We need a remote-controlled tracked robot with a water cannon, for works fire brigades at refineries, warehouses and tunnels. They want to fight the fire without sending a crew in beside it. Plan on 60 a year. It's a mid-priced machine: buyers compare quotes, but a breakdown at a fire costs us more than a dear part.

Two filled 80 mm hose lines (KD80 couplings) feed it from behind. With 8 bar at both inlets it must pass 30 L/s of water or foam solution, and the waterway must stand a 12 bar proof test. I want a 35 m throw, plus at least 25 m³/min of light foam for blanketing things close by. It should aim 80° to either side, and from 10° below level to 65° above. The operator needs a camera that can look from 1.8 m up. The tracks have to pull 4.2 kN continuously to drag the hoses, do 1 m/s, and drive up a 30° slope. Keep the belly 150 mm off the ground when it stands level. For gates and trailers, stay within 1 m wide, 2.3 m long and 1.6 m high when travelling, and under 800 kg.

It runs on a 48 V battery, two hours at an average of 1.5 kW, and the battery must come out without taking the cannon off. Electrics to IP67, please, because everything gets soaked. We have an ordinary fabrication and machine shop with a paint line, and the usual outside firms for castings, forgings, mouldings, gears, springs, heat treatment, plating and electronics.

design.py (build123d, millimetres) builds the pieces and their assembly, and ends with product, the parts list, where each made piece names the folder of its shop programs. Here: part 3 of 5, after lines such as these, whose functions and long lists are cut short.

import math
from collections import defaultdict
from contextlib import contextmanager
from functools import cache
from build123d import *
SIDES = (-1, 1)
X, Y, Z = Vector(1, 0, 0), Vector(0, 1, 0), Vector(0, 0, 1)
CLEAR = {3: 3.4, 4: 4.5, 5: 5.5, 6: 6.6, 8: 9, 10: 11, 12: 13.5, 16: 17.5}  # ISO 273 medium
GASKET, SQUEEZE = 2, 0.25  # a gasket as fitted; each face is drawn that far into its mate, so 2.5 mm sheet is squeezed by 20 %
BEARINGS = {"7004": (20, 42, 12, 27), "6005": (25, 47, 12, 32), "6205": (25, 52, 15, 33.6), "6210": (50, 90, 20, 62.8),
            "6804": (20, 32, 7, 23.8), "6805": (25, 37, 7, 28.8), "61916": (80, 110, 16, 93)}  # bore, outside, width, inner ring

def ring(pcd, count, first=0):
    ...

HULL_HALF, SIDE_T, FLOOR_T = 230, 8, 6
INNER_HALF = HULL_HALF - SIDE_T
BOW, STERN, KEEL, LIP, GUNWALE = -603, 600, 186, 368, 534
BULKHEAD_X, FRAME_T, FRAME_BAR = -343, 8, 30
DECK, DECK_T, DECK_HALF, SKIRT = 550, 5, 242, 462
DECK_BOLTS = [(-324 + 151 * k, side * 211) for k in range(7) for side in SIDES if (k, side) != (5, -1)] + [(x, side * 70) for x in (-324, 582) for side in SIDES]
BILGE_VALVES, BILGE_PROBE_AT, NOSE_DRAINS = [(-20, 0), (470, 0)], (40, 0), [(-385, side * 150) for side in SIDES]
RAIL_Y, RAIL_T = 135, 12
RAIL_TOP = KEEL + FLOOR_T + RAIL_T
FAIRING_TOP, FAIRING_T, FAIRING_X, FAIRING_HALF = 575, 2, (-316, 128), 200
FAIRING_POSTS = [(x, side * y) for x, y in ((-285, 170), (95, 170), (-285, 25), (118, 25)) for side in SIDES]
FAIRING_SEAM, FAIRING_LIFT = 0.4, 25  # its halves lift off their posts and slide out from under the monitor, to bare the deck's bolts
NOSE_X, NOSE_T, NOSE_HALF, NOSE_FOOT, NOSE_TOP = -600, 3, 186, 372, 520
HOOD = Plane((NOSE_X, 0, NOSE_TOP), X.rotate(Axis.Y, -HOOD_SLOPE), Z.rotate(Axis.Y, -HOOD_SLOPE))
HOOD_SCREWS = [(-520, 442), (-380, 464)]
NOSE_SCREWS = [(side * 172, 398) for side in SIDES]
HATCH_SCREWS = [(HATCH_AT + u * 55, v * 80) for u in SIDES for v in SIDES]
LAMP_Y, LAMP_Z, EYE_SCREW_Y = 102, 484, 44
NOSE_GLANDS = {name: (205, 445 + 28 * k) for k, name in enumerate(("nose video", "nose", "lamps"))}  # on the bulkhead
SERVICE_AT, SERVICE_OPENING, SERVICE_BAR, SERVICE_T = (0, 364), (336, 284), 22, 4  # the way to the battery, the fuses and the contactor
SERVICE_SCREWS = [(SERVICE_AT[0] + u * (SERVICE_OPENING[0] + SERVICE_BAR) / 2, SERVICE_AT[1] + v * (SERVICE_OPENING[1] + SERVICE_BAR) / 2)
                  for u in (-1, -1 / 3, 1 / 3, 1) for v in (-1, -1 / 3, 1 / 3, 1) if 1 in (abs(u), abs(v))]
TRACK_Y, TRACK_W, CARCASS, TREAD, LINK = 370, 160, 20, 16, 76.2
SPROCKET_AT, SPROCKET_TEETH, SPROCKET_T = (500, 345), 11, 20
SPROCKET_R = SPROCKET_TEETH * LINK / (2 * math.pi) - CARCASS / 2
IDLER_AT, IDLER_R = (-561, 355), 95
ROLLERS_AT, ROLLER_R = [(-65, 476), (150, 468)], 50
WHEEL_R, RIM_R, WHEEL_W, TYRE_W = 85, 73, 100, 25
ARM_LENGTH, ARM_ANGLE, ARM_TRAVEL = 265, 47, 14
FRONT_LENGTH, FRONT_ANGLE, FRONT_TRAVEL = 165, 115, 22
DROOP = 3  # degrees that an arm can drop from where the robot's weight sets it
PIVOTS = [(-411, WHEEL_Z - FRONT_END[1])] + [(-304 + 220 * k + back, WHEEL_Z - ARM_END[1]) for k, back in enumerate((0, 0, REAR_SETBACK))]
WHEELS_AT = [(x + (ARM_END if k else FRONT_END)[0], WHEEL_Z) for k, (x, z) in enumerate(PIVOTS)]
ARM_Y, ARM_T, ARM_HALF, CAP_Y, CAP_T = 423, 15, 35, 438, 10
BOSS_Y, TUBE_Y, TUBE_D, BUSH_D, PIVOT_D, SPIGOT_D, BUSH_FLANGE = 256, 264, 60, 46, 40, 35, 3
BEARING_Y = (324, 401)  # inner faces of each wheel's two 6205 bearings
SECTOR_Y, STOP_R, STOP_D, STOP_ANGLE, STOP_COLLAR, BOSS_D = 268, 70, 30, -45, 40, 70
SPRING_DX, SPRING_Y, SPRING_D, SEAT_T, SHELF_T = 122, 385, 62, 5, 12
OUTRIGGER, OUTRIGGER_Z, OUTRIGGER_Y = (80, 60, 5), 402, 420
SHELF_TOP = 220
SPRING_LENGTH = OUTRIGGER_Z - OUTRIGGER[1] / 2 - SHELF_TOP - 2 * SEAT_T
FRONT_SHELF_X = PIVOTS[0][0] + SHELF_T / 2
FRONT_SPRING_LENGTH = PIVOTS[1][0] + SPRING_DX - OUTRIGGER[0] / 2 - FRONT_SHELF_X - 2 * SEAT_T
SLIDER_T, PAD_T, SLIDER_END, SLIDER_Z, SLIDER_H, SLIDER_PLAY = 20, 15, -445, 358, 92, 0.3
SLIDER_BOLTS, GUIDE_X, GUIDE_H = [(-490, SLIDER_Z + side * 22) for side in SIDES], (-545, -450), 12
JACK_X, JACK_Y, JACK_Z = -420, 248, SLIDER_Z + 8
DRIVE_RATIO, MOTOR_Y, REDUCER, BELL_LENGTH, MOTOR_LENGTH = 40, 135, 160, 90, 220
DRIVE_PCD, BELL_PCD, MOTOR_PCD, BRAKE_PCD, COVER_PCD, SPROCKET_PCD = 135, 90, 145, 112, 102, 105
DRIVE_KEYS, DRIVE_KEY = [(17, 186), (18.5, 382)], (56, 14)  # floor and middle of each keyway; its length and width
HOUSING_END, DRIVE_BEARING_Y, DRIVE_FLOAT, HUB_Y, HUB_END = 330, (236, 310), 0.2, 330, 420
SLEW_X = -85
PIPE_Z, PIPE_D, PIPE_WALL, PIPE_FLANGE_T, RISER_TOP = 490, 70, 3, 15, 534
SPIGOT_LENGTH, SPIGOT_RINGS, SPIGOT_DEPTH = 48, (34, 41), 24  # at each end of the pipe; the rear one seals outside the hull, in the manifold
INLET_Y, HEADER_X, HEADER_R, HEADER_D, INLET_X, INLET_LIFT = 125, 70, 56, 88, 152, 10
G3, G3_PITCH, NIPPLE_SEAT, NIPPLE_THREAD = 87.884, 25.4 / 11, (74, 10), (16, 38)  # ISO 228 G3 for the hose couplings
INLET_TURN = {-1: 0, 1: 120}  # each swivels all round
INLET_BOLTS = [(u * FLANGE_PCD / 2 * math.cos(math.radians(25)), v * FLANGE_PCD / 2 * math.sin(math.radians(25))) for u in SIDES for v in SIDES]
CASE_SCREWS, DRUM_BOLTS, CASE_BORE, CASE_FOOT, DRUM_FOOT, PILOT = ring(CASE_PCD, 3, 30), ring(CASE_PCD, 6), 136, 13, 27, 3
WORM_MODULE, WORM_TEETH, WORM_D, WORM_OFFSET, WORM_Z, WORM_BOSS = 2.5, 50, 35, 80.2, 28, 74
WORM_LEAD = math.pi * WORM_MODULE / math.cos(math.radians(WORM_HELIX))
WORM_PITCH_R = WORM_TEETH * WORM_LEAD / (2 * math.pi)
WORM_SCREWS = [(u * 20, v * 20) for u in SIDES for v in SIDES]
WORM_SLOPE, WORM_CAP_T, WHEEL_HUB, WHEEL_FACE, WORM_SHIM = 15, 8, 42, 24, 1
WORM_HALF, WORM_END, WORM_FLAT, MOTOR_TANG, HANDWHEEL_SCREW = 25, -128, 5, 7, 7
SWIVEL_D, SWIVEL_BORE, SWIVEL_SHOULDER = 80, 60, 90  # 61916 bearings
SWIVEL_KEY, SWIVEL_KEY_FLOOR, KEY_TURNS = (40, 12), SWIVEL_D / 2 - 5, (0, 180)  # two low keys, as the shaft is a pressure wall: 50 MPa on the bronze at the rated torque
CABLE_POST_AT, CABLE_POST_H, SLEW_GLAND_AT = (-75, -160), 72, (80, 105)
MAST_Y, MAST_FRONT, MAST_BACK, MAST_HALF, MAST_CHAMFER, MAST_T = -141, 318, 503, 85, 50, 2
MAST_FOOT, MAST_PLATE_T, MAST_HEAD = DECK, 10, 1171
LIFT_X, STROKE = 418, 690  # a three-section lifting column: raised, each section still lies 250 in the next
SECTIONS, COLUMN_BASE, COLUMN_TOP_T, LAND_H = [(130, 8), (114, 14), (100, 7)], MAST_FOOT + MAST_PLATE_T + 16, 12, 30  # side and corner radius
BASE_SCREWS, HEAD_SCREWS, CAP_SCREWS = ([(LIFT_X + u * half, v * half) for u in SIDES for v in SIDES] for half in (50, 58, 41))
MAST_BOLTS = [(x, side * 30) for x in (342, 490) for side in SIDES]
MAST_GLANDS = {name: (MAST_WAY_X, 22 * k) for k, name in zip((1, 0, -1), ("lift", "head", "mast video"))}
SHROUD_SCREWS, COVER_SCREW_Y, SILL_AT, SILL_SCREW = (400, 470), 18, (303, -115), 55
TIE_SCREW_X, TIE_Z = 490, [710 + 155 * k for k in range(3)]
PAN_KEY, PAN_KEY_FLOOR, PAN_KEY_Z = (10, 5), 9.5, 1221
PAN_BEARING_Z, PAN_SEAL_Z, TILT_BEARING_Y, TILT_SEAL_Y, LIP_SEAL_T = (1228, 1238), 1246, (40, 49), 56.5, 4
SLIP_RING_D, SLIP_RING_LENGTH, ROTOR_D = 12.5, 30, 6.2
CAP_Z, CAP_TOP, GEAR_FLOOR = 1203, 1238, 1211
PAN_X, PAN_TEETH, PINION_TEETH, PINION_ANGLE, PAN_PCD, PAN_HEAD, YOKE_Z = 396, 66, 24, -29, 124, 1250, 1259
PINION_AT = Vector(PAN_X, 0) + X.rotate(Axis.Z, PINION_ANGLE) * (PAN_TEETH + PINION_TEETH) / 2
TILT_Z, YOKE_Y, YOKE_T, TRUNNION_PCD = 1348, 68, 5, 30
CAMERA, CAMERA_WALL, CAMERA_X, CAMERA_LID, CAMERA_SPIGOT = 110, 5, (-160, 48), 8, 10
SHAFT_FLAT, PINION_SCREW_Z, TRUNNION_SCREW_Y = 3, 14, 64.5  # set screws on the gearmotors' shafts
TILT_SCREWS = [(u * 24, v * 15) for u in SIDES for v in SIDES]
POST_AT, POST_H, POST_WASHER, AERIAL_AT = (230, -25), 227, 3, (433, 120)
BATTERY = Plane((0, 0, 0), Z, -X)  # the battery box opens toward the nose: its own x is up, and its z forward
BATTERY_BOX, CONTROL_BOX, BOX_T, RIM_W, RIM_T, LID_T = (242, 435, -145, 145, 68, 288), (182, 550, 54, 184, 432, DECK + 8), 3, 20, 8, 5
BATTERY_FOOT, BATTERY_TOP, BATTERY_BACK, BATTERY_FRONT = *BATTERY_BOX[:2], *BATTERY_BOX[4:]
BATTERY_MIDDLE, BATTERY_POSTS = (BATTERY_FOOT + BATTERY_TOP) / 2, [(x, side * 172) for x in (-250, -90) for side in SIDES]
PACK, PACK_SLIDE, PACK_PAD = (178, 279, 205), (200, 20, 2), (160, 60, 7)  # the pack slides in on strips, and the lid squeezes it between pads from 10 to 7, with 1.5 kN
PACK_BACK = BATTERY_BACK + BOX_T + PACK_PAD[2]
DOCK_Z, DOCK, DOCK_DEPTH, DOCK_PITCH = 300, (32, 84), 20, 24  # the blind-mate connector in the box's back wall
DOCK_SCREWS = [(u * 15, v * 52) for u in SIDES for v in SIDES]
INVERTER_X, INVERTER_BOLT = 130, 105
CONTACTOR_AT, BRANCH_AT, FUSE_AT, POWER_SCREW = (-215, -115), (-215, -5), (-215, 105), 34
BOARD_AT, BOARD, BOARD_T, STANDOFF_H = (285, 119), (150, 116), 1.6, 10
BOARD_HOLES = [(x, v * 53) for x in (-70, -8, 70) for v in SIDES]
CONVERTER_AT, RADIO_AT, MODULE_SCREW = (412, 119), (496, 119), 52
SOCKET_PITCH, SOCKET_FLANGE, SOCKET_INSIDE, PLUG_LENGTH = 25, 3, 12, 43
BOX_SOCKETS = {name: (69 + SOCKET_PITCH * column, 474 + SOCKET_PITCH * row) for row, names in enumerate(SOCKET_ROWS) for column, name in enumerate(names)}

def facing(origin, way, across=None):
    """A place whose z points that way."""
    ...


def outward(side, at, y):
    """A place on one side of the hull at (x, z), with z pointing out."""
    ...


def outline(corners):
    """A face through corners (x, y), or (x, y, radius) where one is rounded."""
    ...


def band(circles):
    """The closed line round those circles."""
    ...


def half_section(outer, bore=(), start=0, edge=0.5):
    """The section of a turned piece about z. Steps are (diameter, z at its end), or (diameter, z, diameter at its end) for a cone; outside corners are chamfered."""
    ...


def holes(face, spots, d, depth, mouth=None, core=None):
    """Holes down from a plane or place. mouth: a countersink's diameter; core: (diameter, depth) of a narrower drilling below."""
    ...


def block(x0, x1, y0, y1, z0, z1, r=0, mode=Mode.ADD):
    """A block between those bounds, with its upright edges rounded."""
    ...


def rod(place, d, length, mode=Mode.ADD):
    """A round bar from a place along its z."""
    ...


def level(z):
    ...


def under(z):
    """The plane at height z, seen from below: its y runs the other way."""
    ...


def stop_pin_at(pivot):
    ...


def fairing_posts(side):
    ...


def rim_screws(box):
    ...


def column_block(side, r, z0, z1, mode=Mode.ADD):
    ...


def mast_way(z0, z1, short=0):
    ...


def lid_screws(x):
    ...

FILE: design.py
# Bought units, drawn to their outside sizes

def track_band(grow):
    circles = [(*WHEELS_AT[0], WHEEL_R), (*WHEELS_AT[-1], WHEEL_R), (*SPROCKET_AT, SPROCKET_R), *[(*at, ROLLER_R) for at in ROLLERS_AT[::-1]], (*IDLER_AT, IDLER_R)]
    return band([(x, z, r + grow) for x, z, r in circles])


@cache
def make_track():
    line, half = track_band(CARCASS / 2), TRACK_W / 2
    links, first = round(line.length / LINK), line.param_at_point((SPROCKET_AT[0] + SPROCKET_R + CARCASS / 2, SPROCKET_AT[1]))

    def station(k):
        """On the pitch line, k links on from a sprocket tooth: y points into the loop."""
        u = (first + k / links) % 1
        return Plane.XZ.location * Location(Plane(line.position_at(u), line.tangent_at(u), Z))

    def lug(base, top, y0, y1, z0, z1):
        return Solid.extrude(level(z0) * outline([(-base, y0), (base, y0), (top, y1), (-top, y1)]), Z * (z1 - z0))

    inside, outside = CARCASS / 2, -CARCASS / 2
    cleats = [lug(25, 14, outside + 6, outside - TREAD, *span) for span in ((-half, -13), (13, half))]
    horns = [lug(19, 8, inside - 3, inside + 20, *span) for span in ((-22, -12), (12, 22))]
    window = lug(19, 21, inside + 3, outside - 3, -11.5, 11.5)
    with BuildPart() as part:
        extrude(Plane.XZ * Face(track_band(CARCASS), [track_band(0)]), half, both=True)
        add([cleat.moved(station(k + n / 2 + 0.25)) for k in range(links) for n, cleat in enumerate(cleats)] + [horn.moved(station(k + 0.5)) for k in range(links) for horn in horns])
        add([window.moved(station(k)) for k in range(links)], mode=Mode.SUBTRACT)
        block(BOW, STERN, -TRACK_W, TRACK_W, -TREAD, 0, mode=Mode.SUBTRACT)  # the floor flattens the cleats
    return part.part


REDUCER_INPUT = facing((-REDUCER / 2, 0, MOTOR_Y), -X)


@cache
def make_reducer_case():
    half = REDUCER / 2
    with BuildPart() as part:
        block(-half, half, -half, half, INNER_HALF - REDUCER, INNER_HALF, 16)
        rod(REDUCER_INPUT, 67.9, 4)
        revolve(half_section([(70.1, 159.9), (84.2, 170.1), (70.1, INNER_HALF - 5), (100.1, INNER_HALF)], (), 111, 0), Axis.Z, mode=Mode.SUBTRACT)
        rod(REDUCER_INPUT * Pos(0, 0, -50), 24.1, 55, Mode.SUBTRACT)
        rod(REDUCER_INPUT * Pos(0, 0, -25.1), 36.2, 10.2, Mode.SUBTRACT)
        holes(level(INNER_HALF), ring(DRIVE_PCD, 6), 10, 22)
        holes(REDUCER_INPUT, ring(BELL_PCD, 4), 8, 16)
    return part.part


@cache
def make_reducer_output():
    with BuildPart() as part:
        revolve(half_section([(70, 160), (84, 170), (70, INNER_HALF - 6)], [(0, 148), (45, INNER_HALF - 6)], 112, 0), Axis.Z)
        block(0, 26.3, -7, 7, 150, INNER_HALF, mode=Mode.SUBTRACT)
    return part.part


@cache
def make_reducer_input():
    with BuildPart() as part:
        revolve(half_section([(24, -25), (36, -15), (24, 40)], (), -44, 0), Axis.Z)
        block(0, 15, -4, 4, 12, 38)
    return part.part


@cache
def make_coupling():
    with BuildPart() as part:
        revolve(half_section([(55, 38), (51, 47), (55, 74)], [(24, 40), (0, 45), (24, 74)], 10), Axis.Z)
        for z0, z1 in ((10, 40), (45, 74)):
            block(0, 15.2, -4, 4, z0, z1, mode=Mode.SUBTRACT)
    return part.part


@cache
def make_motor_stator():
    with BuildPart() as part:
        block(-65, 65, -65, 65, 0, 14, 12)
        revolve(half_section([(109.9, 0), (128, MOTOR_LENGTH)], [(24.1, 29.9), (70.6, 190.1), (19.1, MOTOR_LENGTH)], -3.5, 0), Axis.Z)
        holes(level(14), [(0, 0)], 24.1, 14)
        holes(level(14), ring(MOTOR_PCD, 4, 45), CLEAR[8], 14)
        block(-22, 22, 55, 78, 120, 190, 4)
        holes(level(MOTOR_LENGTH), ring(BRAKE_PCD, 3, 30), 6, 14)
    return part.part


@cache
def make_motor_rotor():
    with BuildPart() as part:
        revolve(half_section([(24, 30), (70, 190), (19, MOTOR_LENGTH + 44)], (), 45 - BELL_LENGTH, 0), Axis.Z)
        block(0, 15, -4, 4, 47 - BELL_LENGTH, 72 - BELL_LENGTH)
    return part.part


@cache
def make_brake():
    with BuildPart() as part:
        revolve(half_section([(128, 8), (100, 16), (128, 48)], [(30, 1.9), (44.4, 22.1), (30, 48)]), Axis.Z)
        holes(level(48), ring(BRAKE_PCD, 3, 30), CLEAR[6], 48)
        holes(level(48), ring(48, 2), 4, 10)
    return part.part


@cache
def make_motor_encoder():
    with BuildPart() as part:
        revolve(half_section([(60, 4), (38, 18)], [(16, 1), (0, 18)]), Axis.Z)
        holes(level(4), ring(48, 2), CLEAR[4], 4)
    return part.part


def monitor_motor(neck, box):
    with BuildPart() as part:
        block(-27, 27, -26, 26, 0, 8, 5)
        rod(Pos(0, 0, 8), 46, neck - 8)
        block(*box, neck, neck + 96, 8)
        revolve(half_section([(30, 14), (20.1, 20), (28.2, 30.2)], edge=0), Axis.Z, mode=Mode.SUBTRACT)
        holes(level(8), WORM_SCREWS, CLEAR[5], 8)
        holes(level(neck + 96), WORM_SCREWS, 10, neck + 88)
    return part.part


@cache
def make_slew_motor():
    return monitor_motor(24, (-38, 38, -105, 45))


@cache
def make_elevation_motor():  # the stub at its back takes a hand crank
    neck = 128
    with BuildPart() as part:
        add(monitor_motor(neck, (-32, 84, -95, 80)))
        with Locations((62, -78, neck + 96)):
            Cylinder(5, 24, align=(Align.CENTER, Align.CENTER, Align.MIN))
        extrude(level(neck + 120) * Pos(62, -78) * outline(ring(16, 6)), 20, dir=Z)
    return part.part


@cache
def make_monitor_motor_shaft():
    with BuildPart() as part:
        revolve(half_section([(20, 20.1), (28, 30.1)], (), 12.3, 0), Axis.Z)
        block(-8, 8, -MOTOR_TANG / 2, MOTOR_TANG / 2, 4, 12.3)
    return part.part


@cache
def make_handwheel():
    with BuildPart() as part:
        with Locations((0, 0, 16)):
            Torus(35, 5)
            Box(68, 7, 4)
        rod(Location(), 22, 18)
        holes(level(18), [(0, 0)], 12.02, 18)
        holes(facing((11, 0, HANDWHEEL_SCREW), X), [(0, 0)], 5, 11)
    return part.part


def throated_section(z):
    """The worm wheel's teeth at z from the worm's axis, as a hob of the worm's own shape leaves them; one tooth is on +x."""
    hob, throat, slope = WORM_D / 2 + 1.25 * WORM_MODULE, WORM_D / 2 - WORM_MODULE, math.tan(math.radians(20))
    root = WORM_OFFSET - math.sqrt(hob**2 - z**2) + 0.01
    tip = min(WORM_OFFSET - math.sqrt(throat**2 - z**2), WORM_PITCH_R + 1.5 * WORM_MODULE)

    def flank(r, way):
        """The angle from the middle of a gap to its flank, with 0.15 of backlash a side."""
        reach = []
        for turn in (k / 500 for k in range(-250, 251)):
            x, y = r * math.sin(turn), WORM_OFFSET - r * math.cos(turn)
            if math.hypot(y, z) <= hob:
                thread = way * (WORM_LEAD / 4 + 0.15 + (WORM_D / 2 - math.hypot(y, z)) * slope) + WORM_LEAD * math.atan2(z, y) / (2 * math.pi)
                reach.append(way * (turn - (x - thread) / WORM_PITCH_R))
        return way * max(reach)

    radii, pitch, edges = (root, (root + tip) / 2, tip), 2 * math.pi / WORM_TEETH, []
    rising = [(r, flank(r, 1) - pitch / 2) for r in radii]
    falling = [(r, flank(r, -1) + pitch / 2) for r in radii[::-1]]
    for k in range(WORM_TEETH):
        up, down, after = ([(r * math.cos(a + n * pitch), r * math.sin(a + n * pitch), WORM_Z + z) for r, a in side] for side, n in ((rising, k), (falling, k), (rising, k + 1)))
        edges += [Edge.make_three_point_arc(*up), Edge.make_line(up[-1], down[0]), Edge.make_three_point_arc(*down), Edge.make_line(down[-1], after[0])]
    return Wire(edges)


@cache
def make_worm_wheel():  # its throat wraps the worm, for line contact; DIN 6885 keyways 12 x 8
    with BuildPart() as part:
        add(Solid.make_loft([throated_section(WHEEL_FACE * k / 6) for k in range(-3, 4)], ruled=True))
        revolve(half_section([(SWIVEL_SHOULDER + 2, 2), (102, WHEEL_HUB - 2), (SWIVEL_SHOULDER + 2, WHEEL_HUB)]), Axis.Z)
        holes(level(WHEEL_HUB), [(0, 0)], SWIVEL_D + 0.03, WHEEL_HUB)
        block(-SWIVEL_D / 2 - 3.3, SWIVEL_D / 2 + 3.3, -SWIVEL_KEY[1] / 2, SWIVEL_KEY[1] / 2, 0, WHEEL_HUB, mode=Mode.SUBTRACT)
    return part.part


@cache
def make_hose_inlet():  # KD80 fire coupling on a ball swivel, drawn as one piece
    swivel = Location((0, 0, 58), (-INLET_LIFT, 0, 0))
    with BuildPart() as part:
        revolve(half_section([(106, 38), (100, 48), (106, 70)], [(G3, NIPPLE_THREAD[1] + GASKET), (58, 70)], NIPPLE_THREAD[0], 1), Axis.Z)
        tail = half_section([(88, 44), (98, 58), (88, 72), (98, 86), (88, 110), (106, 140), (98, 148), (106, 168), (106, 178, 90)], edge=1)
        add(Solid.revolve(tail, 360, Axis.Z).moved(swivel))
        rod(Pos(0, 0, 48), 58, 15, Mode.SUBTRACT)
        rod(swivel, 62, 178, Mode.SUBTRACT)
    return part.part


@cache
def make_lamp():
    with BuildPart() as part:
        revolve(half_section([(36, 0), (48, 5)], [(0, 1), (34, 5)], -32), Axis.Z)
    return part.part


@cache
def make_nose_camera():
    with BuildPart() as part:
        block(-51, 51, -23, 23, -50, 0, 5)
        block(-35.5, 35.5, -18.5, 18.5, 0, NOSE_T + 2, 8)
        holes(level(NOSE_T + 2), [(side * 18, 0) for side in SIDES], 26, 3)
        holes(level(0), [(side * EYE_SCREW_Y, 0) for side in SIDES], 4, 10)
    return part.part


@cache
def make_battery_pack():  # its connector is sunk in its back, and two grips in its front
    height, width, length = PACK
    with BuildPart() as part:
        block(0, height, -width / 2, width / 2, 0, length, 6)
        with BuildSketch(), Locations((DOCK_Z - BATTERY_FOOT - LID_T - PACK_SLIDE[2], 0)):
            RectangleRounded(*[side + 0.4 for side in DOCK], 6)
        extrude(amount=DOCK_DEPTH, mode=Mode.SUBTRACT)
        for side in SIDES:
            block(44, 134, side * 50 - 14, side * 50 + 14, length - 22, length, 10, Mode.SUBTRACT)
    return part.part


@cache
def make_battery_dock():  # its contacts are crimped on the leads, and float to find the pack's
    (height, width), reach = DOCK, PACK_BACK - BATTERY_BACK + DOCK_DEPTH
    with BuildPart() as part:
        block(-22, 22, -59, 59, -6, 0, 5)
        block(-height / 2, height / 2, -width / 2, width / 2, 0, reach, 6)
        chamfer(part.faces().sort_by(Axis.Z)[-1].edges(), 2)
        holes(level(reach), [(0, side * DOCK_PITCH) for side in SIDES], 13, reach + 6)
        holes(level(reach), [(0, 0)], 6.5, reach + 6)
        holes(level(0), DOCK_SCREWS, CLEAR[4], 6)
    return part.part


def module(length, width, height, screw, size):
    """An enclosed unit on a flange, with a hole at each end."""
    with BuildPart() as part:
        block(-screw - 1.25 * size, screw + 1.25 * size, -width / 2, width / 2, 0, 6, 3)
        block(-length / 2, length / 2, -width / 2, width / 2, 6, height, 5)
        holes(level(6), [(side * screw, 0) for side in SIDES], CLEAR[size], 6)
    return part.part


@cache
def make_inverter():
    return module(186, 120, 50, INVERTER_BOLT, 8)


@cache
def make_contactor():
    return module(54, 54, 66, POWER_SCREW, 5)


@cache
def make_main_fuse():
    return module(54, 36, 40, POWER_SCREW, 5)


@cache
def make_branch_fuses():
    return module(54, 44, 30, POWER_SCREW, 5)


@cache
def make_converter():
    return module(92, 74, 46, MODULE_SCREW, 4)


@cache
def make_radio():
    return module(92, 70, 36, MODULE_SCREW, 4)


@cache
def make_isolator():
    with BuildPart() as part:
        revolve(half_section([(28, -10), (30, 0), (52, 16)], (), -52), Axis.Z)
        block(-22, 22, -4, 4, 16, 36, 2)
    return part.part


@cache
def make_charging_socket():
    with BuildPart() as part:
        revolve(half_section([(28, -10), (30, 0), (42, 6), (36, 28)], (), -30), Axis.Z)
    return part.part


@cache
def make_stop_box():
    with BuildPart() as part:
        block(-34, 34, -34, 34, 0, 54, 6)
        holes(level(54), [(0, 0)], 22, 20)
        holes(level(54), [(u * 26, u * 26) for u in SIDES], CLEAR[4], 54)
        holes(level(54), [(u * 26, u * 26) for u in SIDES], 8, 44)
    return part.part


@cache
def make_stop_button():
    with BuildPart() as part:
        revolve(half_section([(22, 54), (28, 68), (40, 76), (40, 81, 26)], (), 34), Axis.Z)
    return part.part


@cache
def make_gas_sensor():
    with BuildPart() as part:
        revolve(half_section([(56, 108), (40, 122), (72, 146), (72, 152, 60)], [(20, 16), (0, 152)], edge=1), Axis.Z)
    return part.part


@cache
def make_bilge_probe():
    with BuildPart() as part:
        block(-16, 16, -12, 12, 0, 4, 3)
        rod(Pos(0, 0, 4), 18, 22)
    return part.part


@cache
def make_aerial():
    with BuildPart() as part:
        revolve(half_section([(16, 0), (24, 14), (14, 60), (18, 80), (5, 420), (10, 465), (4, 725)], (), -8, 0), Axis.Z)
    return part.part


def column_bore(k, z0, z1):
    """Section k runs in this: its land in the wider part, which ends after half the stroke."""
    side, r = SECTIONS[k]
    column_block(side + 2.2, r + 1.1, z0, z0 + LAND_H + STROKE / 2, Mode.SUBTRACT)
    column_block(side + 0.2, r + 0.1, z0, z1, Mode.SUBTRACT)


def column_section(k, z0, z1):
    side, r = SECTIONS[k]
    column_block(side, r, z0, z1)
    column_block(side + 2, r + 1, z0, z0 + LAND_H)


@cache
def make_column_outer():
    foot = MAST_FOOT + MAST_PLATE_T
    with BuildPart() as part:
        column_block(*SECTIONS[0], foot, MAST_HEAD)
        column_bore(1, COLUMN_BASE, MAST_HEAD)
        mast_way(foot, COLUMN_BASE, MAST_GLANDS["lift"][1])  # the lift's own cable ends in the base, beside the two that pass
        holes(under(foot), BASE_SCREWS, 8, COLUMN_BASE - foot)
        holes(level(MAST_HEAD), HEAD_SCREWS, 5, 14)
    return part.part


@cache
def make_column_middle():
    with BuildPart() as part:
        column_section(1, COLUMN_BASE, CAP_Z - 12)
        column_bore(2, COLUMN_BASE + 6, CAP_Z)
        column_block(SECTIONS[2][0] - 6, 4, COLUMN_BASE, CAP_Z, Mode.SUBTRACT)
    return part.part


@cache
def make_column_inner():
    with BuildPart() as part:
        column_section(2, COLUMN_BASE + 6, CAP_Z)
        column_block(SECTIONS[2][0] - 6, 4, COLUMN_BASE, CAP_Z - COLUMN_TOP_T, Mode.SUBTRACT)
        for spots, d in (([tuple(PINION_AT)[:2]], 40), ([(PAN_X, 0)], 24), (CAP_SCREWS, 6)):
            holes(level(CAP_Z), spots, d, COLUMN_TOP_T)
    return part.part


@cache
def make_slip_ring():
    with BuildPart() as part:
        revolve(half_section([(SLIP_RING_D, 0)], [(0, -20.1), (9.1, -3.9), (ROTOR_D + 0.1, 0)], -SLIP_RING_LENGTH, 0), Axis.Z)
    return part.part


@cache
def make_slip_ring_rotor():
    with BuildPart() as part:
        revolve(half_section([(9, -4), (ROTOR_D, 13)], (), -20, 0), Axis.Z)
    return part.part


@cache
def make_pan_motor():
    with BuildPart() as part:
        revolve(half_section([(34, -42), (36, 0), (15.9, 2)], [(0, -16.1), (14.2, -9.9), (8.05, 2)], -96, 0), Axis.Z)
        holes(level(0), ring(28, 4, 45), 3, 8)
    return part.part


@cache
def make_small_motor_shaft(length):
    with BuildPart() as part:
        revolve(half_section([(14, -10), (7.98, length)], (), -16, 0), Axis.Z)
        block(SHAFT_FLAT, 4, -4, 4, length - 15, length, mode=Mode.SUBTRACT)
    return part.part


@cache
def make_tilt_motor():
    with BuildPart() as part:
        block(-29, 29, -20, 20, -34, 0, 3)
        rod(facing((-29, 0, -17), -X), 31, 57)
        revolve(half_section([(14.2, -9.9), (8.05, 0)], (), -16.1, 0), Axis.Z, mode=Mode.SUBTRACT)
        holes(level(0), TILT_SCREWS, 4, 12)
    return part.part


@cache
def make_camera_module():
    with BuildPart() as part:
        block(-43, 43, -43, 43, -6, 0, 6)
        block(-28, 28, -28, 28, -52, -6, 4)
        revolve(half_section([(50, 12)], [(0, 9), (30, 12)]), Axis.Z)
        holes(level(0), ring(104, 4, 45), 4, 6)
    return part.part


# The assembly, in its order: every copy gets its place, its body and its way in.
# Screws, glands and nozzles are set in thread locker, which also seals the holes that go through a wall. The stub axles, bearing housings, stern flanges, pedestal,
# gear cases, mast foot, pan base and camera lids are bedded in flange sealant, and the worms, bushes and swivels are packed with grease. None of these is drawn

PLACES, BODIES, JOINS, STEPS = defaultdict(list), defaultdict(list, hull=[]), [], [[]]
JOINTS, STOPS, COUPLES, SPRINGS, DRIVES = [], [], [], [], []
HOME = Location()


def xyz(v):
    return [round(c, 4) for c in Vector(v)]


def axis(place, way=Z):
    return (place * Pos(way)).position - place.position


def copy(piece, place, body):
    PLACES[piece].append(place)
    BODIES[body].append(name := f"{piece}-{len(PLACES[piece])}")
    return name


def step(names, way, travel, **how):
    STEPS[-1].append({"put": names, **(how if "path" in how or "in_place" in how else {"from": xyz(way), "travel": travel, **how})})


def put(piece, place, body="hull", way=None, travel=60, weld=(), press=(), glue=(), **how):
    """One copy; it comes down its own z unless a way is given."""
    name = copy(piece, place, body)
    step([name], axis(place) if way is None else way, travel, **how)
    JOINS.extend([name, other, kind] for kind, others in (("weld", weld), ("press", press), ("glue", glue)) for other in others)
    return name


def screws(piece, face, spots, body="hull", via=None):
    """Screws, nuts or glands in one face; via: the way that they are brought to their holes in a tight place."""
    face = Location(face) if isinstance(face, Plane) else face
    names = [copy(piece, face * Pos(*spot), body) for spot in spots]
    travel = int(piece.rpartition("x")[2]) + 2 if "x" in piece.split()[-1] else 15
    step(names, axis(face), travel, **({"path": [xyz(axis(face) * travel), *map(xyz, via)]} if via else {}))
    return names


def unit(parts, way, travel=60):
    """The parts of one bought unit, (piece, place, body), which go in together."""
    step(names := [copy(*part) for part in parts], way, travel)
    return names


def bearing(size, place, shaft_body, housing_body, way, travel=40, housing=None, shaft=None):
    inner, outer = unit([(f"Bearing {size} inner", place, shaft_body), (f"Bearing {size} outer", place, housing_body)], way, travel)
    JOINS.extend([ring_, seat, "press"] for ring_, seat in ((outer, housing), (inner, shaft)) if seat)  # a pressed shaft that is drawn at the bore's size is k5
    return inner, outer


def pressed(seat, *rings):
    JOINS.extend([name, seat, "press"] for name in rings)


@contextmanager
def aside(name, way, travel, **how):
    """What is put together on the bench, and then fitted as one."""
    STEPS.append([])
    yield
    steps = STEPS.pop()
    steps[0] = {"put": steps[0]["put"]}
    STEPS[-1].append({"group": name, "steps": steps})
    step([f"@{name}"], way, travel, **how)


def hinge(name, on, at, way, limits=None, **more):
    JOINTS.append({"name": name, "type": "hinge", "on": on, "moves": name, "at": xyz(at), "axis": xyz(way), **({"range": limits} if limits else {}), **more})


def hand(side):
    return "left" if side < 0 else "right"


def spring_place(side, k):
    """The shelf on which arm k carries its spring, and that spring's fitted length."""
    if k == 0:
        return facing((FRONT_SHELF_X, side * SPRING_Y, OUTRIGGER_Z), X, Z), FRONT_SPRING_LENGTH
    return Pos(PIVOTS[k][0] + SPRING_DX, side * SPRING_Y, SHELF_TOP), SPRING_LENGTH


def fit_hull():
    floor = put("Hull floor", HOME)
    plates = [put("Bulkhead", HOME, way=Z, weld=[floor])]
    sides = [put("Hull side", Pos(0, side * (HULL_HALF - SIDE_T / 2), 0), way=Y * side, weld=[floor, *plates]) for side in SIDES]
    put("Nose bar", HOME, way=X, travel=20, weld=[floor])
    put("Stop shelf", HOME, way=X, weld=[floor])
    for side in SIDES:
        put("Floor rail", Pos(0, side * RAIL_Y, RAIL_TOP - RAIL_T), travel=360, weld=[floor])
    for at in BATTERY_POSTS:
        put("Battery post", Pos(*at, KEEL + FLOOR_T), travel=360, weld=[floor])
    put("Cross member", HOME, travel=150, weld=sides)
    put("Deck frame", HOME, weld=[floor, *plates, *sides])
    pins = {}
    for side, wall in zip(SIDES, sides):
        bosses = [put("Axle boss", outward(side, at, 0), weld=[wall]) for at in PIVOTS + ROLLERS_AT]
        pins[side] = [put("Stop pin", outward(side, stop_pin_at(at), 0), weld=[wall]) for at in PIVOTS]
        for at, boss, pin in zip(PIVOTS, bosses, pins[side]):
            put("Stop web", facing((at[0], 0, at[1]), Y * side, X.rotate(Axis.Y, -STOP_ANGLE)), weld=[wall, boss, pin])
        for way in SIDES:
            put("Slider guide", outward(side, (0, SLIDER_Z + way * (SLIDER_H / 2 + SLIDER_PLAY + GUIDE_H / 2)), 0), weld=[wall])
        outriggers = [put("Outrigger", outward(side, (x + SPRING_DX, OUTRIGGER_Z), 0), weld=[wall]) for x, _ in PIVOTS[1:]]
        for k, outrigger in enumerate(outriggers[:1] + outriggers):
            shelf, length = spring_place(side, k)
            put("Spring seat", shelf * Pos(0, 0, length + 2 * SEAT_T) * Rot(180, 0, 0), travel=15, weld=[outrigger])
        put("Slider pad", Pos(0, side * (INNER_HALF - PAD_T / 2), 0), way=Y * -side, weld=[wall])
        put("Tension lug", facing((JACK_X, side * JACK_Y, JACK_Z), X, Z), way=Y * side, weld=[wall])
    screws("Bilge valve", under(KEEL), BILGE_VALVES)
    put("Bilge probe", Pos(*BILGE_PROBE_AT, KEEL + FLOOR_T), travel=360, glue=[floor])
    return pins


def fit_stub(piece, side, at):
    """A stub axle in its boss, drawn home from inside the hull."""
    put(piece, outward(side, at, 0))
    inside = facing((at[0], side * (INNER_HALF - 4), at[1]), Y * -side)
    put("Axle washer", inside, path=[[0, -side * 60, 0], [20, 0, 0], [0, 0, 320]])
    screws("Hex bolt M16x35", inside, [(0, 0, 6)], via=[Y * (-side * 30), X * 20, Z * 320])


def fit_cap(piece, place, y, body):
    put(piece, place * Pos(0, 0, y), body, travel=20)
    screws("Sunk screw M12x30", place, [(0, 0, y + CAP_T)], body)


def pulled(track, x, z):
    """The slack track is pulled that way, until a wheel's rim passes over its horns."""
    return {"aside": {track: [x, 0, z]}}


def fit_wheel(name, piece, tyre_piece, place, on, way, **how):
    """The outer rings, which turn under the load, are pressed in. The inner rings and their sleeve slide on to the axle."""
    out = axis(place)
    with aside(name, out * way, 130, **how):
        running = [wheel := put(piece, place, name)]
        if tyre_piece:
            running = [put(tyre_piece, place * Pos(0, 0, TRACK_Y + u * (WHEEL_W - TYRE_W) / 2), name, out * u, glue=[wheel]) for u in SIDES]
        for y, u in zip(BEARING_Y, SIDES):
            if u > 0:
                put("Bearing sleeve", place, on, travel=90)
            bearing("6205", place * Pos(0, 0, y), on, name, out * u, housing=wheel)
    hinge(name, on, (place * Pos(0, 0, TRACK_Y)).position, -Y)
    return name, running


def fit_arm(side, k, pin, track):
    at, end, front = PIVOTS[k], WHEELS_AT[k], k == 0
    body, out, pivot, hub = f"{hand(side)} arm {k + 1}", Y * side, outward(side, at, 0), outward(side, end, 0)
    plate_at = lambda y: Pos(at[0], side * y, at[1])
    shelf, anchor = spring_place(side, k)
    limits = [-DROOP, FRONT_TRAVEL if front else ARM_TRAVEL]
    hinge(body, "hull", (at[0], side * TRACK_Y, at[1]), Y if front else -Y, limits)
    with aside(body, out, 220, **pulled(track, (-16, 0, 0, 10)[k], -22)):
        tube = put("Pivot tube", pivot, body)
        if front:
            carrier = put("Spring lever", plate_at(2 * SPRING_Y - ARM_Y - SHELF_T / 2), body, out, 110, weld=[tube])
        arm = put("Front arm" if front else "Swing arm", plate_at(ARM_Y + ARM_T / 2), body, out, weld=[tube])
        ledge = put("Spring shelf", shelf, body, weld=[carrier if front else arm], way=X if front else -out)
        put("Spring seat", shelf, body, travel=15, weld=[ledge])
        sector = put("Front stop sector" if front else "Stop sector", plate_at(SECTOR_Y + 5), body, -out, weld=[tube])
        put("Pivot bush", pivot * Pos(0, 0, CAP_Y), body, press=[tube])
        put("Pivot bush", pivot * Pos(0, 0, TUBE_Y) * Rot(180, 0, 0), body, press=[tube])
        put("Wheel axle", hub, body, -out)
        fit_cap("Hub cap", hub, CAP_Y, body)
        wheel = fit_wheel(f"{hand(side)} wheel {k + 1}", "Road wheel", "Wheel tyre", hub, body, -1)
        put("Circlip 25", hub * Pos(0, 0, BEARING_Y[0] - 1.2), body, -out, 15)
    fit_cap("Pivot cap", pivot, CAP_Y + BUSH_FLANGE + 0.3, "hull")
    STOPS.extend({"joint": body, "at": angle, "between": [sector, pin]} for angle in limits)
    foot = shelf * Pos(0, 0, SEAT_T)
    spring = put("Front spring" if front else "Road spring", foot, path=[xyz(out * 120)] if front else [[0, -side * 80, 0]])  # it goes in squeezed in a clamp
    SPRINGS.append({"copy": spring, "from": [body, xyz(foot.position)], "to": ["hull", xyz((foot * Pos(0, 0, anchor)).position)]})
    return wheel


def fit_drive(side):
    track, rotor, out = f"{hand(side)} track", f"{hand(side)} motor", Y * side
    shaft_at = outward(side, SPROCKET_AT, 0)
    bell = facing((SPROCKET_AT[0] - REDUCER / 2, side * MOTOR_Y, SPROCKET_AT[1]), -X, -Y)
    motor = bell * Pos(0, 0, BELL_LENGTH)
    brake = motor * Pos(0, 0, MOTOR_LENGTH)
    with aside(f"{hand(side)} drive", Z, 0, path=[xyz(out * -30), [-20, 0, 0], [0, 0, 330]]):
        _, worm_in, sleeve = unit([("Reducer case", shaft_at, "hull"), ("Reducer input", bell, rotor), ("Reducer output", shaft_at, track)], Z)
        put("Coupling", bell, rotor)
        put("Bell housing", bell, travel=90)
        screws("Cap screw M8x90", bell * Pos(0, 0, BELL_LENGTH - 12), ring(BELL_PCD, 4))
        stator, armature = unit([("Motor stator", motor, "hull"), ("Motor rotor", motor, rotor)], -X)
        screws("Cap screw M8x30", motor * Pos(0, 0, 14), ring(MOTOR_PCD, 4, 45))
        pressed(armature, unit([("Brake", brake, "hull"), ("Brake disc", brake * Pos(0, 0, 2), rotor)], -X)[1])  # its hub is keyed and circlipped
        screws("Cap screw M6x60", brake * Pos(0, 0, 48), ring(BRAKE_PCD, 3, 30))
        put("Encoder magnet", brake * Pos(0, 0, 44), rotor, glue=[armature])
        put("Motor encoder", brake * Pos(0, 0, 48))
        screws("Cap screw M4x12", brake * Pos(0, 0, 52), ring(48, 2))
    put("Bearing housing", shaft_at)
    screws("Cap screw M10x40", shaft_at * Pos(0, 0, HULL_HALF + 14), ring(DRIVE_PCD, 6))
    key_at = lambda floor, z: shaft_at * facing((floor, 0, z), X, Z)
    with aside(f"{hand(side)} drive shaft", out, 200):
        shaft = put("Drive shaft", shaft_at, track)
        for y, u in zip(DRIVE_BEARING_Y, SIDES):
            bearing("6210", shaft_at * Pos(0, 0, y), track, "hull", out * u, 120, shaft=shaft)
        put("Key 14x9x56", key_at(*DRIVE_KEYS[0]), track, travel=15, press=[shaft])
    with aside(f"{hand(side)} bearing cover", out, 100):
        cover = put("Bearing cover", shaft_at)
        put("Shaft seal 60", shaft_at * Pos(0, 0, HOUSING_END + 3), way=-out, press=[cover])
    screws("Cap screw M5x25", shaft_at * Pos(0, 0, HOUSING_END + 14), ring(COVER_PCD, 6, 30))
    put("Key 14x9x56", key_at(*DRIVE_KEYS[1]), track, travel=15, press=[shaft])
    with aside(f"{hand(side)} sprocket", out, 110):
        put("Sprocket hub", shaft_at, track)
        sprocket = put("Sprocket", shaft_at, track, -out)
        screws("Cap screw M10x30", shaft_at * Pos(0, 0, TRACK_Y + SPROCKET_T / 2 + 14), ring(SPROCKET_PCD, 6, 30), track)
    fit_cap("Pivot cap", shaft_at, HUB_END, track)
    hinge(track, "hull", (SPROCKET_AT[0], side * TRACK_Y, SPROCKET_AT[1]), -Y)
    hinge(rotor, "hull", motor.position, -X)
    COUPLES.append({"follows": rotor, "drive": track, "ratio": DRIVE_RATIO, "between": [worm_in, sleeve], "unit": True})
    DRIVES.append({"joint": track, "by": [stator, armature], "rated": 350, "peak": 560, "speed": 450, "brake": True})  # the inverter holds the peak there
    return sprocket


def fit_running_gear(side, pins):
    out, idler, wheels = Y * side, outward(side, IDLER_AT, 0), []
    for at in PIVOTS:
        fit_stub("Pivot shaft", side, at)
    for at in ROLLERS_AT:
        fit_stub("Roller axle", side, at)
    sprocket = fit_drive(side)
    jack = facing((SLIDER_END, side * JACK_Y, JACK_Z), X) * Pos(0, 0, 80)
    with aside(f"{hand(side)} jack screw", X, 55):  # it is screwed in through its lug
        put("Hex bolt M16x80", jack)
        put("Nut M16", facing((JACK_X + 20, side * JACK_Y, JACK_Z), X), way=-X)
    with aside(f"{hand(side)} tensioner", out, 60):
        slider = put("Idler slider", Pos(0, side * (HULL_HALF + SLIDER_T / 2), 0))
        put("Idler axle", idler, weld=[slider])
    for at in SLIDER_BOLTS:
        put("Washer M12", outward(side, at, HULL_HALF + SLIDER_T), travel=10)
        screws("Hex bolt M12x45", outward(side, at, HULL_HALF + SLIDER_T + 2.5), [(0, 0)])
    wheels.append(fit_wheel(f"{hand(side)} idler", "Idler", "Idler tyre", idler, "hull", 1))
    put("Axle spacer", idler)
    fit_cap("Hub cap", idler, CAP_Y, "hull")
    # The endless track is hung over sprocket and idler alone, with the tensioner run back. The end arms go in next: the second needs 16 mm of the 32 mm of slack that is left.
    # The middle arms and the rollers need 5 mm of 23. Then the track is tensioned.
    track = put("Track", Pos(0, side * TRACK_Y, 0), in_place="wound")
    wheels += [fit_arm(side, k, pins[k], track) for k in (0, 3, 1, 2)]
    for k, at in enumerate(ROLLERS_AT):
        place = outward(side, at, 0)
        wheels.append(fit_wheel(f"{hand(side)} roller {k + 1}", "Roller", None, place, "hull", 1, **pulled(track, 0, 23)))
        put("Axle spacer", place)
        fit_cap("Roller cap", place, CAP_Y, "hull")
    for name, running in wheels:
        COUPLES.append({"follows": name, "drive": f"{hand(side)} track", "between": [running[0], sprocket], "belt": track})


def weld_box(prefix, place, ends):
    """ends: (piece, place), the one at the box's low x first."""
    trough_ = put(f"{prefix} trough", place)
    walls = [put(*end, way=axis(place, X) * u, weld=[trough_]) for end, u in zip(ends, SIDES)]
    return put(f"{prefix} rim", place, weld=[trough_, *walls]), trough_


def pack_pads(z, wall, way):
    for side in SIDES:
        put("Battery pad", Location(BATTERY) * facing((BATTERY_MIDDLE, side * 100, z), way), travel=230, glue=[wall])

def fit_battery_box():
    box, inside = Location(BATTERY), BATTERY_BOX[3] - BOX_T
    dock, middle = box * Pos(DOCK_Z, 0, BATTERY_BACK), -PACK_BACK - PACK[2] / 2
    with aside("battery box", Z, 340):
        _, trough_ = weld_box("Battery", box, [("Battery floor", HOME), ("Battery roof", HOME)])
        pressed(trough_, *screws("Clinch nut M4", dock * Pos(0, 0, BOX_T), DOCK_SCREWS, via=[X * -220]))
        put("Battery dock", dock, way=X)
        screws("Button screw M4x12", dock * Location(under(-6)), DOCK_SCREWS)
        pack_pads(BATTERY_BACK + BOX_T, trough_, Z)
        for side in SIDES:
            for y, z, way, wall in ((side * 70, BATTERY_FOOT + LID_T, Z, "Battery floor-1"), (side * 70, BATTERY_TOP - LID_T, -Z, "Battery roof-1"), (side * inside, BATTERY_MIDDLE, Y * -side, trough_)):
                put("Battery slide", facing((middle, y, z), way), way=-X, travel=220, glue=[wall])
        for piece, (x, y) in (("Contactor", CONTACTOR_AT), ("Branch fuses", BRANCH_AT), ("Main fuse", FUSE_AT)):
            put(piece, Pos(x, y, BATTERY_TOP))
            screws("Cap screw M5x10", level(BATTERY_TOP + 6), [(x + u * POWER_SCREW, y) for u in SIDES])
    screws("Cap screw M8x16", level(BATTERY_FOOT + LID_T), BATTERY_POSTS)


def fit_battery():
    """The pack goes in and out through the nose bay and the bulkhead, with the deck, the monitor and the water pipe in place."""
    box, front = Location(BATTERY), BATTERY_FRONT + GASKET
    put("Battery pack", box * Pos(BATTERY_FOOT + LID_T + PACK_SLIDE[2], 0, PACK_BACK), path=[[-212, 0, 0], [-72, 0, 55], [0, 0, 280]])
    through_bulkhead = [[-12, 0, 0], [-10, 0, 20], [-70, 0, 0], [0, 0, 340]]
    put("Battery gasket", box, path=through_bulkhead)
    with aside("battery lid", -X, 0, path=through_bulkhead):
        lid = put("Battery lid", box)
        screws("Battery vent", box * Pos(0, 0, front + LID_T), [(BATTERY_MIDDLE, 0)])
        pack_pads(front, lid, -Z)
    screws("Button screw M6x14", box * Pos(0, 0, front + LID_T), rim_screws(BATTERY_BOX), via=[X * -70, Z * 340])


def fit_pipework():
    """The pipe's flange and the manifold clamp the stern between them, metal to metal, so that no seal takes the hoses' pull."""
    wall, corner = facing((STERN, 0, PIPE_Z), X), (SLEW_X, 0, PIPE_Z)
    ends = Pos(SLEW_X, 0, RISER_TOP), wall * Pos(0, 0, SPIGOT_DEPTH - SPIGOT_LENGTH)
    with aside("water pipe", Z, 0, path=[[-31, 0, 0], [0, 0, 8], [-26, 0, 0], [0, 0, 120]]):
        main = put("Main pipe", facing(corner, X, Z))
        tubes = put("Riser", Pos(corner), weld=[main]), main
        spigots = [put("Riser spigot", end, weld=[tube]) for end, tube in zip(ends, tubes)]
        put("Pipe flange", wall * Pos(0, 0, -FLOOR_T - PIPE_FLANGE_T), weld=spigots[1:])
        for end in ends:
            for z in SPIGOT_RINGS:
                put("O-ring 65x3", end * Pos(0, 0, z), travel=20)
    inlets = [facing((STERN + INLET_X, side * INLET_Y, PIPE_Z), X) for side in SIDES]
    with aside("manifold", X, 60):
        manifold = put("Inlet manifold", facing((STERN, 0, PIPE_Z), Z, -Y))
        for inlet in inlets:
            put("Inlet nipple", inlet, weld=[manifold])
        put("Drain plug", facing((STERN + HEADER_X, 0, PIPE_Z - HEADER_D / 2), -Z), travel=15)
    screws("Cap screw M8x35", facing((STERN - FLOOR_T - PIPE_FLANGE_T, 0, PIPE_Z), -X), INLET_BOLTS, via=[X * -20, Z * 120])
    for side, inlet in zip(SIDES, inlets):
        put("Coupling gasket", inlet * Pos(0, 0, NIPPLE_THREAD[1] - SQUEEZE))
        put("Hose inlet", inlet * Rot(0, 0, INLET_TURN[side]))


def fit_nose():
    face = facing((NOSE_X, 0, LAMP_Z), -X)
    screws("Gland M16", facing((BULKHEAD_X, 0, 0), -X), [(y, -z) for y, z in NOSE_GLANDS.values()])
    for piece in ("Service gasket", "Service cover"):
        put(piece, HOME, path=[[-30, 0, 0], [0, 0, 360]])
    screws("Button screw M6x12", facing((BULKHEAD_X - GASKET - SERVICE_T, 0, 0), -X), [(y, -z) for y, z in SERVICE_SCREWS], via=[X * -20, Z * 360])
    with aside("nose", -X, 260):
        hood = put("Hood", HOME)
        put("Nose plate", HOME, way=-X, weld=[hood])
        for side in SIDES:
            JOINS.append([*unit([("Lamp", face * Pos(side * LAMP_Y, 0), "hull"), ("Lamp lens", face * Pos(side * LAMP_Y, 0, 1), "hull")], -X), "glue"])
            put("Lamp nut", face * Pos(side * LAMP_Y, 0, -NOSE_T - 6), way=X, travel=35)
        eye = face * Pos(0, 0, -NOSE_T)
        unit([("Nose camera", eye, "hull"), *[("Nose camera lens", eye * Pos(side * 18, 0, NOSE_T - 1), "hull") for side in SIDES]], X)
        screws("Button screw M4x10", face, [(side * EYE_SCREW_Y, 0) for side in SIDES])
        pressed(hood, *screws("Clinch nut M4", Location(HOOD) * Rot(180, 0, 0), HATCH_SCREWS))
        put("Nose hatch", Location(HOOD.offset(NOSE_T)))
        screws("Button screw M4x8", HOOD.offset(NOSE_T + 2), HATCH_SCREWS)
    screws("Button screw M6x12", facing((NOSE_X, 0, 0), -X), [(y, -z) for y, z in NOSE_SCREWS])
    for side in SIDES:
        for at in HOOD_SCREWS:
            screws("Button screw M6x12", outward(side, at, HULL_HALF + 0.1 + NOSE_T), [(0, 0)])


def fit_camera():
    head = Pos(PAN_X, MAST_Y, TILT_Z)
    tilt = head * facing((0, 0, 0), Y)
    front = head * facing((CAMERA_X[0], 0, 0), -X)
    with aside("camera", -Y, 80):
        put("Camera housing", head, "camera tilt")
        with aside("tilt drive", X, 0, path=[[0, -22, 0], [150, 0, 0]]):
            boss = put("Tilt boss", tilt, "camera tilt")
            for z, u in zip(TILT_BEARING_Y, SIDES):
                bearing("6804", tilt * Pos(0, 0, z), "camera pan", "camera tilt", Y * u, housing=boss)
            put("Shaft seal 24", tilt * Pos(0, 0, TILT_SEAL_Y), "camera tilt", travel=15, press=[boss])
            put("Tilt trunnion", tilt, "camera pan")  # the load stands still on the inner rings, so they need no press; shoulder and circlip hold it
            put("Circlip 20", tilt * Pos(0, 0, 38.8), "camera pan", -Y, 15)
            case, shaft = unit([("Tilt motor", tilt * Pos(0, 0, 35), "camera tilt"), ("Tilt motor shaft", tilt * Pos(0, 0, 35), "camera pan")], -Y)
            screws("Set screw M4x16", tilt * facing((SHAFT_FLAT + 16, 0, TRUNNION_SCREW_Y), X), [(0, 0)], "camera pan")
        screws("Sunk screw M4x30", tilt * Pos(0, 0, CAMERA / 2), TILT_SCREWS, "camera tilt")
        screws("Gland M12", tilt * Pos(0, 0, CAMERA / 2), [(-70, 25)], "camera tilt")
        with aside("camera front", -X, 80):
            lid = put("Camera front", front, "camera tilt")
            put("Camera module", front * Pos(0, 0, -CAMERA_SPIGOT), "camera tilt", X)
            screws("Sunk screw M4x25", front * Pos(0, 0, CAMERA_LID), ring(104, 4, 45), "camera tilt")
            put("Camera window", front * Pos(0, 0, CAMERA_LID - 4), "camera tilt", glue=[lid])
            put("Lens bezel", front * Pos(0, 0, CAMERA_LID), "camera tilt")
            screws("Sunk screw M3x10", front * Pos(0, 0, CAMERA_LID + 4), ring(74, 4), "camera tilt")
        put("Camera back", head * facing((CAMERA_X[1], 0, 0), X), "camera tilt")
        for place in lid_screws(CAMERA_X[0] + 6) + lid_screws(CAMERA_X[1] - 6):
            screws("Sunk screw M4x12", head * place, [(0, 0)], "camera tilt")
    screws("Button screw M4x12", tilt * Pos(0, 0, YOKE_Y + YOKE_T), ring(TRUNNION_PCD, 4, 45), "camera pan")
    hinge("camera tilt", "camera pan", head.position, Y, [-20, 90])  # it clears the corners of the mast's cap at every pan
    DRIVES.append({"joint": "camera tilt", "by": [case, shaft], "rated": 3.5, "peak": 7, "speed": 30, "brake": True})  # no brake: the gearmotor's worm locks itself


def fit_mast():
    mast, stage, lift, pan = Pos(0, MAST_Y, 0), "mast stage", "mast lift", "camera pan"
    pan_at, pinion_at = mast * Pos(PAN_X, 0, 0) * Rot(0, 0, PINION_ANGLE), mast * Pos(PINION_AT) * Pos(0, 0, CAP_Z)
    put("Mast foot", mast)
    outer, middle, inner = unit([("Column outer", mast, "hull"), ("Column middle", mast, stage), ("Column inner", mast, lift)], Z)
    screws("Sunk screw M8x25", mast * Location(under(MAST_FOOT)), BASE_SCREWS)
    put("Mast head", mast)
    screws("Cap screw M5x20", mast * Pos(0, 0, MAST_HEAD + MAST_PLATE_T), HEAD_SCREWS)
    with aside("mast cap", Z, 110):
        cap_ = put("Mast cap", mast, lift)
        case, shaft = unit([("Pan motor", pinion_at, lift), ("Pan motor shaft", turned := pinion_at * Rot(0, 0, 180 + PINION_ANGLE + 180 / PINION_TEETH), "pan pinion")], -Z, 40)
        screws("Sunk screw M3x14", pinion_at * Pos(0, 0, GEAR_FLOOR - CAP_Z), ring(28, 4, 45), lift)
        stator, _ = unit([("Slip ring", pan_at * Pos(0, 0, GEAR_FLOOR), lift), ("Slip ring rotor", pan_at * Pos(0, 0, GEAR_FLOOR), pan)], -Z, 30)
        JOINS.append([stator, cap_, "glue"])
    screws("Sunk screw M6x45", mast * Pos(0, 0, CAP_TOP), CAP_SCREWS, lift)
    pinion = put("Pan pinion", turned := turned * Pos(0, 0, GEAR_FLOOR + 3.5 - CAP_Z), "pan pinion")
    screws("Set screw M3x4", turned * facing((SHAFT_FLAT + 4, 0, PINION_SCREW_Z), X), [(0, 0)], "pan pinion")
    with aside("pan bearing", Z, 40):
        base = put("Pan base", mast * Pos(PAN_X, 0, 0), lift)
        for z, u in zip(PAN_BEARING_Z, SIDES):
            if u > 0:
                put("Pan spacer", pan_at * Pos(0, 0, PAN_BEARING_Z[0] + BEARINGS["6805"][2]), pan, travel=20)
            bearing("6805", pan_at * Pos(0, 0, z), pan, lift, Z * u, housing=base)
        put("Shaft seal 28", pan_at * Pos(0, 0, PAN_SEAL_Z), lift, travel=15, press=[base])
        spindle = put("Pan spindle", pan_at, pan)  # the camera's weight turns with the inner rings, so they need no press; shoulder, gear and circlip hold it
        put("Key 5x5x10", pan_at * facing((PAN_KEY_FLOOR, 0, PAN_KEY_Z), X, Z), pan, travel=15, press=[spindle])
        gear = put("Pan gear", pan_at * Pos(0, 0, GEAR_FLOOR + 4), pan, -Z)
        put("Circlip 25", pan_at * Pos(0, 0, GEAR_FLOOR + 2.8), pan, -Z, 15)
        bush = put("Cable plug", pan_at * Pos(0, 0, GEAR_FLOOR + 2), pan, -Z, press=[spindle])  # this one turns the slip ring
        put("Cable plug", pan_at * Pos(0, 0, CAP_TOP - 8), pan, press=[spindle])
    pressed(bush, "Slip ring rotor-1")
    screws("Sunk screw M4x16", mast * Pos(PAN_X, 0, CAP_TOP + 7), ring(PAN_PCD, 4, 15), lift)
    put("Camera yoke", mast * Pos(PAN_X, 0, TILT_Z), pan)
    screws("Sunk screw M5x12", mast * Pos(PAN_X, 0, YOKE_Z + YOKE_T), ring(56, 4, 45), pan)
    for name, travel, stop in ((lift, STROKE, [inner, middle]), (stage, STROKE / 2, [middle, outer])):
        JOINTS.append({"name": name, "type": "slide", "on": "hull", "moves": name, "at": [LIFT_X, MAST_Y, MAST_HEAD], "axis": [0, 0, 1], "range": [0, travel]})
        STOPS.extend({"joint": name, "at": end, "between": stop} for end in (0, travel))
    hinge(pan, lift, (PAN_X, MAST_Y, PAN_HEAD), Z, [-180, 180])
    hinge("pan pinion", lift, pinion_at.position, Z)
    COUPLES.extend([{"follows": stage, "drive": lift, "ratio": 0.5, "between": [middle, inner], "unit": True},
                    {"follows": "pan pinion", "drive": pan, "ratio": -PAN_TEETH / PINION_TEETH, "between": [pinion, gear]}])
    DRIVES.extend([{"joint": lift, "by": [outer, inner], "rated": 500, "peak": 750, "speed": 20, "brake": True},  # no brake: the column's screws lock themselves
                   {"joint": pan, "by": [case, shaft], "rated": 5, "peak": 10, "speed": 35}])
    fit_camera()
    for side in SIDES:
        put(f"{hand(side).title()} shroud", mast, way=Y * side, travel=100)
        for z in TIE_Z:
            if side < 0:
                put("Shroud tie", mast * Pos(0, 0, z), way=Y, travel=180)
            screws("Button screw M5x10", mast * facing((TIE_SCREW_X, side * MAST_HALF, z), Y * side), [(0, 0)])
    put("Mast cover", mast, way=-X)
    for z in (MAST_FOOT + MAST_PLATE_T / 2, MAST_HEAD + MAST_PLATE_T / 2):
        screws("Button screw M5x10", mast * facing((MAST_FRONT, 0, z), -X), [(side * COVER_SCREW_Y, 0) for side in SIDES])
        for side in SIDES:
            screws("Button screw M5x10", mast * facing((0, side * MAST_HALF, z), Y * side), [(x, 0) for x in SHROUD_SCREWS])


def connector(name):
    return "Video" if name.endswith("video") else "Lead"


def fit_deck():
    """The hull's leads are plugged into the control box while the deck hangs 200 above its frame. It is bolted once the pedestal has found the riser."""
    floor = CONTROL_BOX[4] + BOX_T
    put("Deck gasket", HOME)
    with aside("deck", Z, 200):
        deck = put("Deck", HOME)
        doubler = put("Deck doubler", HOME, way=-Z, weld=[deck])
        for at in FAIRING_POSTS:
            put("Fairing post", Pos(*at, DECK), weld=[deck])
        put("Cable post", Pos(*CABLE_POST_AT, DECK), weld=[deck])
        put("Cable bush", Pos(*CABLE_POST_AT, DECK - DECK_T - FRAME_T), way=-Z, travel=20, press=[deck, doubler])
        with aside("control box", Z, 140):
            rim_, trough_ = weld_box("Control", HOME, [("Control front", Pos(CONTROL_BOX[0], 0, 0)), ("Control back", Pos(CONTROL_BOX[1] - BOX_T, 0, 0))])
            JOINS.extend([name, deck, "weld"] for name in (rim_, trough_))
            pressed(trough_, *screws("Clinch nut M4", under(CONTROL_BOX[4]), [(x, v * MODULE_SCREW - y) for x, y in (CONVERTER_AT, RADIO_AT) for v in SIDES]))
        for name, (y, z) in BOX_SOCKETS.items():
            put(f"{connector(name)} socket", facing((CONTROL_BOX[0], y, z), -X), travel=20)
        screws("Socket nut", facing((CONTROL_BOX[0] + BOX_T, 0, 0), X), BOX_SOCKETS.values(), via=[Z * 130])
        screws("Gland M12", Pos(0, MAST_Y, 0) * Location(under(DECK - DECK_T)), MAST_GLANDS.values())
        put("Pedestal", Pos(SLEW_X, 0, DECK))
        screws("Cap screw M8x40", Pos(SLEW_X, 0, DECK + DRUM_FOOT), DRUM_BOLTS)
        screws("Gland M16", level(DECK), [SLEW_GLAND_AT])
        put("Post washer", Pos(*POST_AT, DECK - SQUEEZE))
        put("Sensor post", Pos(*POST_AT, DECK + POST_WASHER))
        screws("Post nut", under(DECK - DECK_T), [(POST_AT[0], -POST_AT[1])])
        screws("Standoff", Pos(*BOARD_AT, floor), BOARD_HOLES)
        put("Control board", Pos(*BOARD_AT, floor + STANDOFF_H), travel=130)
        screws("Button screw M3x6", Pos(*BOARD_AT, floor + STANDOFF_H + BOARD_T), BOARD_HOLES)
        for piece, at in (("Converter", CONVERTER_AT), ("Radio", RADIO_AT)):
            put(piece, place := Location((*at, floor), (0, 0, 90)), travel=130)
            screws("Button screw M4x12", place * Pos(0, 0, 6), [(u * MODULE_SCREW, 0) for u in SIDES])
        put("Control gasket", HOME)
        put("Control lid", HOME)
        screws("Button screw M6x14", level(CONTROL_BOX[5] + GASKET + LID_T), rim_screws(CONTROL_BOX))
        with aside("mast", Z, 160):
            fit_mast()
        screws("Cap screw M8x16", Pos(0, MAST_Y, 0) * Location(under(DECK - DECK_T)), MAST_BOLTS)
        for name, (y, z) in BOX_SOCKETS.items():
            put(f"{connector(name)} plug", facing((CONTROL_BOX[0] - SOCKET_FLANGE, y, z), -X), travel=15)
    screws("Button screw M8x16", level(DECK), DECK_BOLTS)
    put("Mast sill", Pos(*SILL_AT, DECK))
    screws("Button screw M5x25", Pos(*SILL_AT, DECK + 20), [(0, side * SILL_SCREW) for side in SIDES])
    put("Gland M32", Pos(*CABLE_POST_AT, DECK + CABLE_POST_H))
    put("Gas sensor", Pos(*POST_AT, DECK + POST_WASHER + POST_H))
    put("Aerial", Pos(*AERIAL_AT, CONTROL_BOX[5] + GASKET + LID_T))


def fit_fairing():
    for side in SIDES:
        put(f"{hand(side).title()} fairing", HOME, path=[[0, 0, FAIRING_LIFT], [0, side * 460, 0]])
        screws("Button screw M6x12", level(FAIRING_TOP), fairing_posts(side))
    put("Grommet", Pos(*SLEW_GLAND_AT, FAIRING_TOP), travel=10)
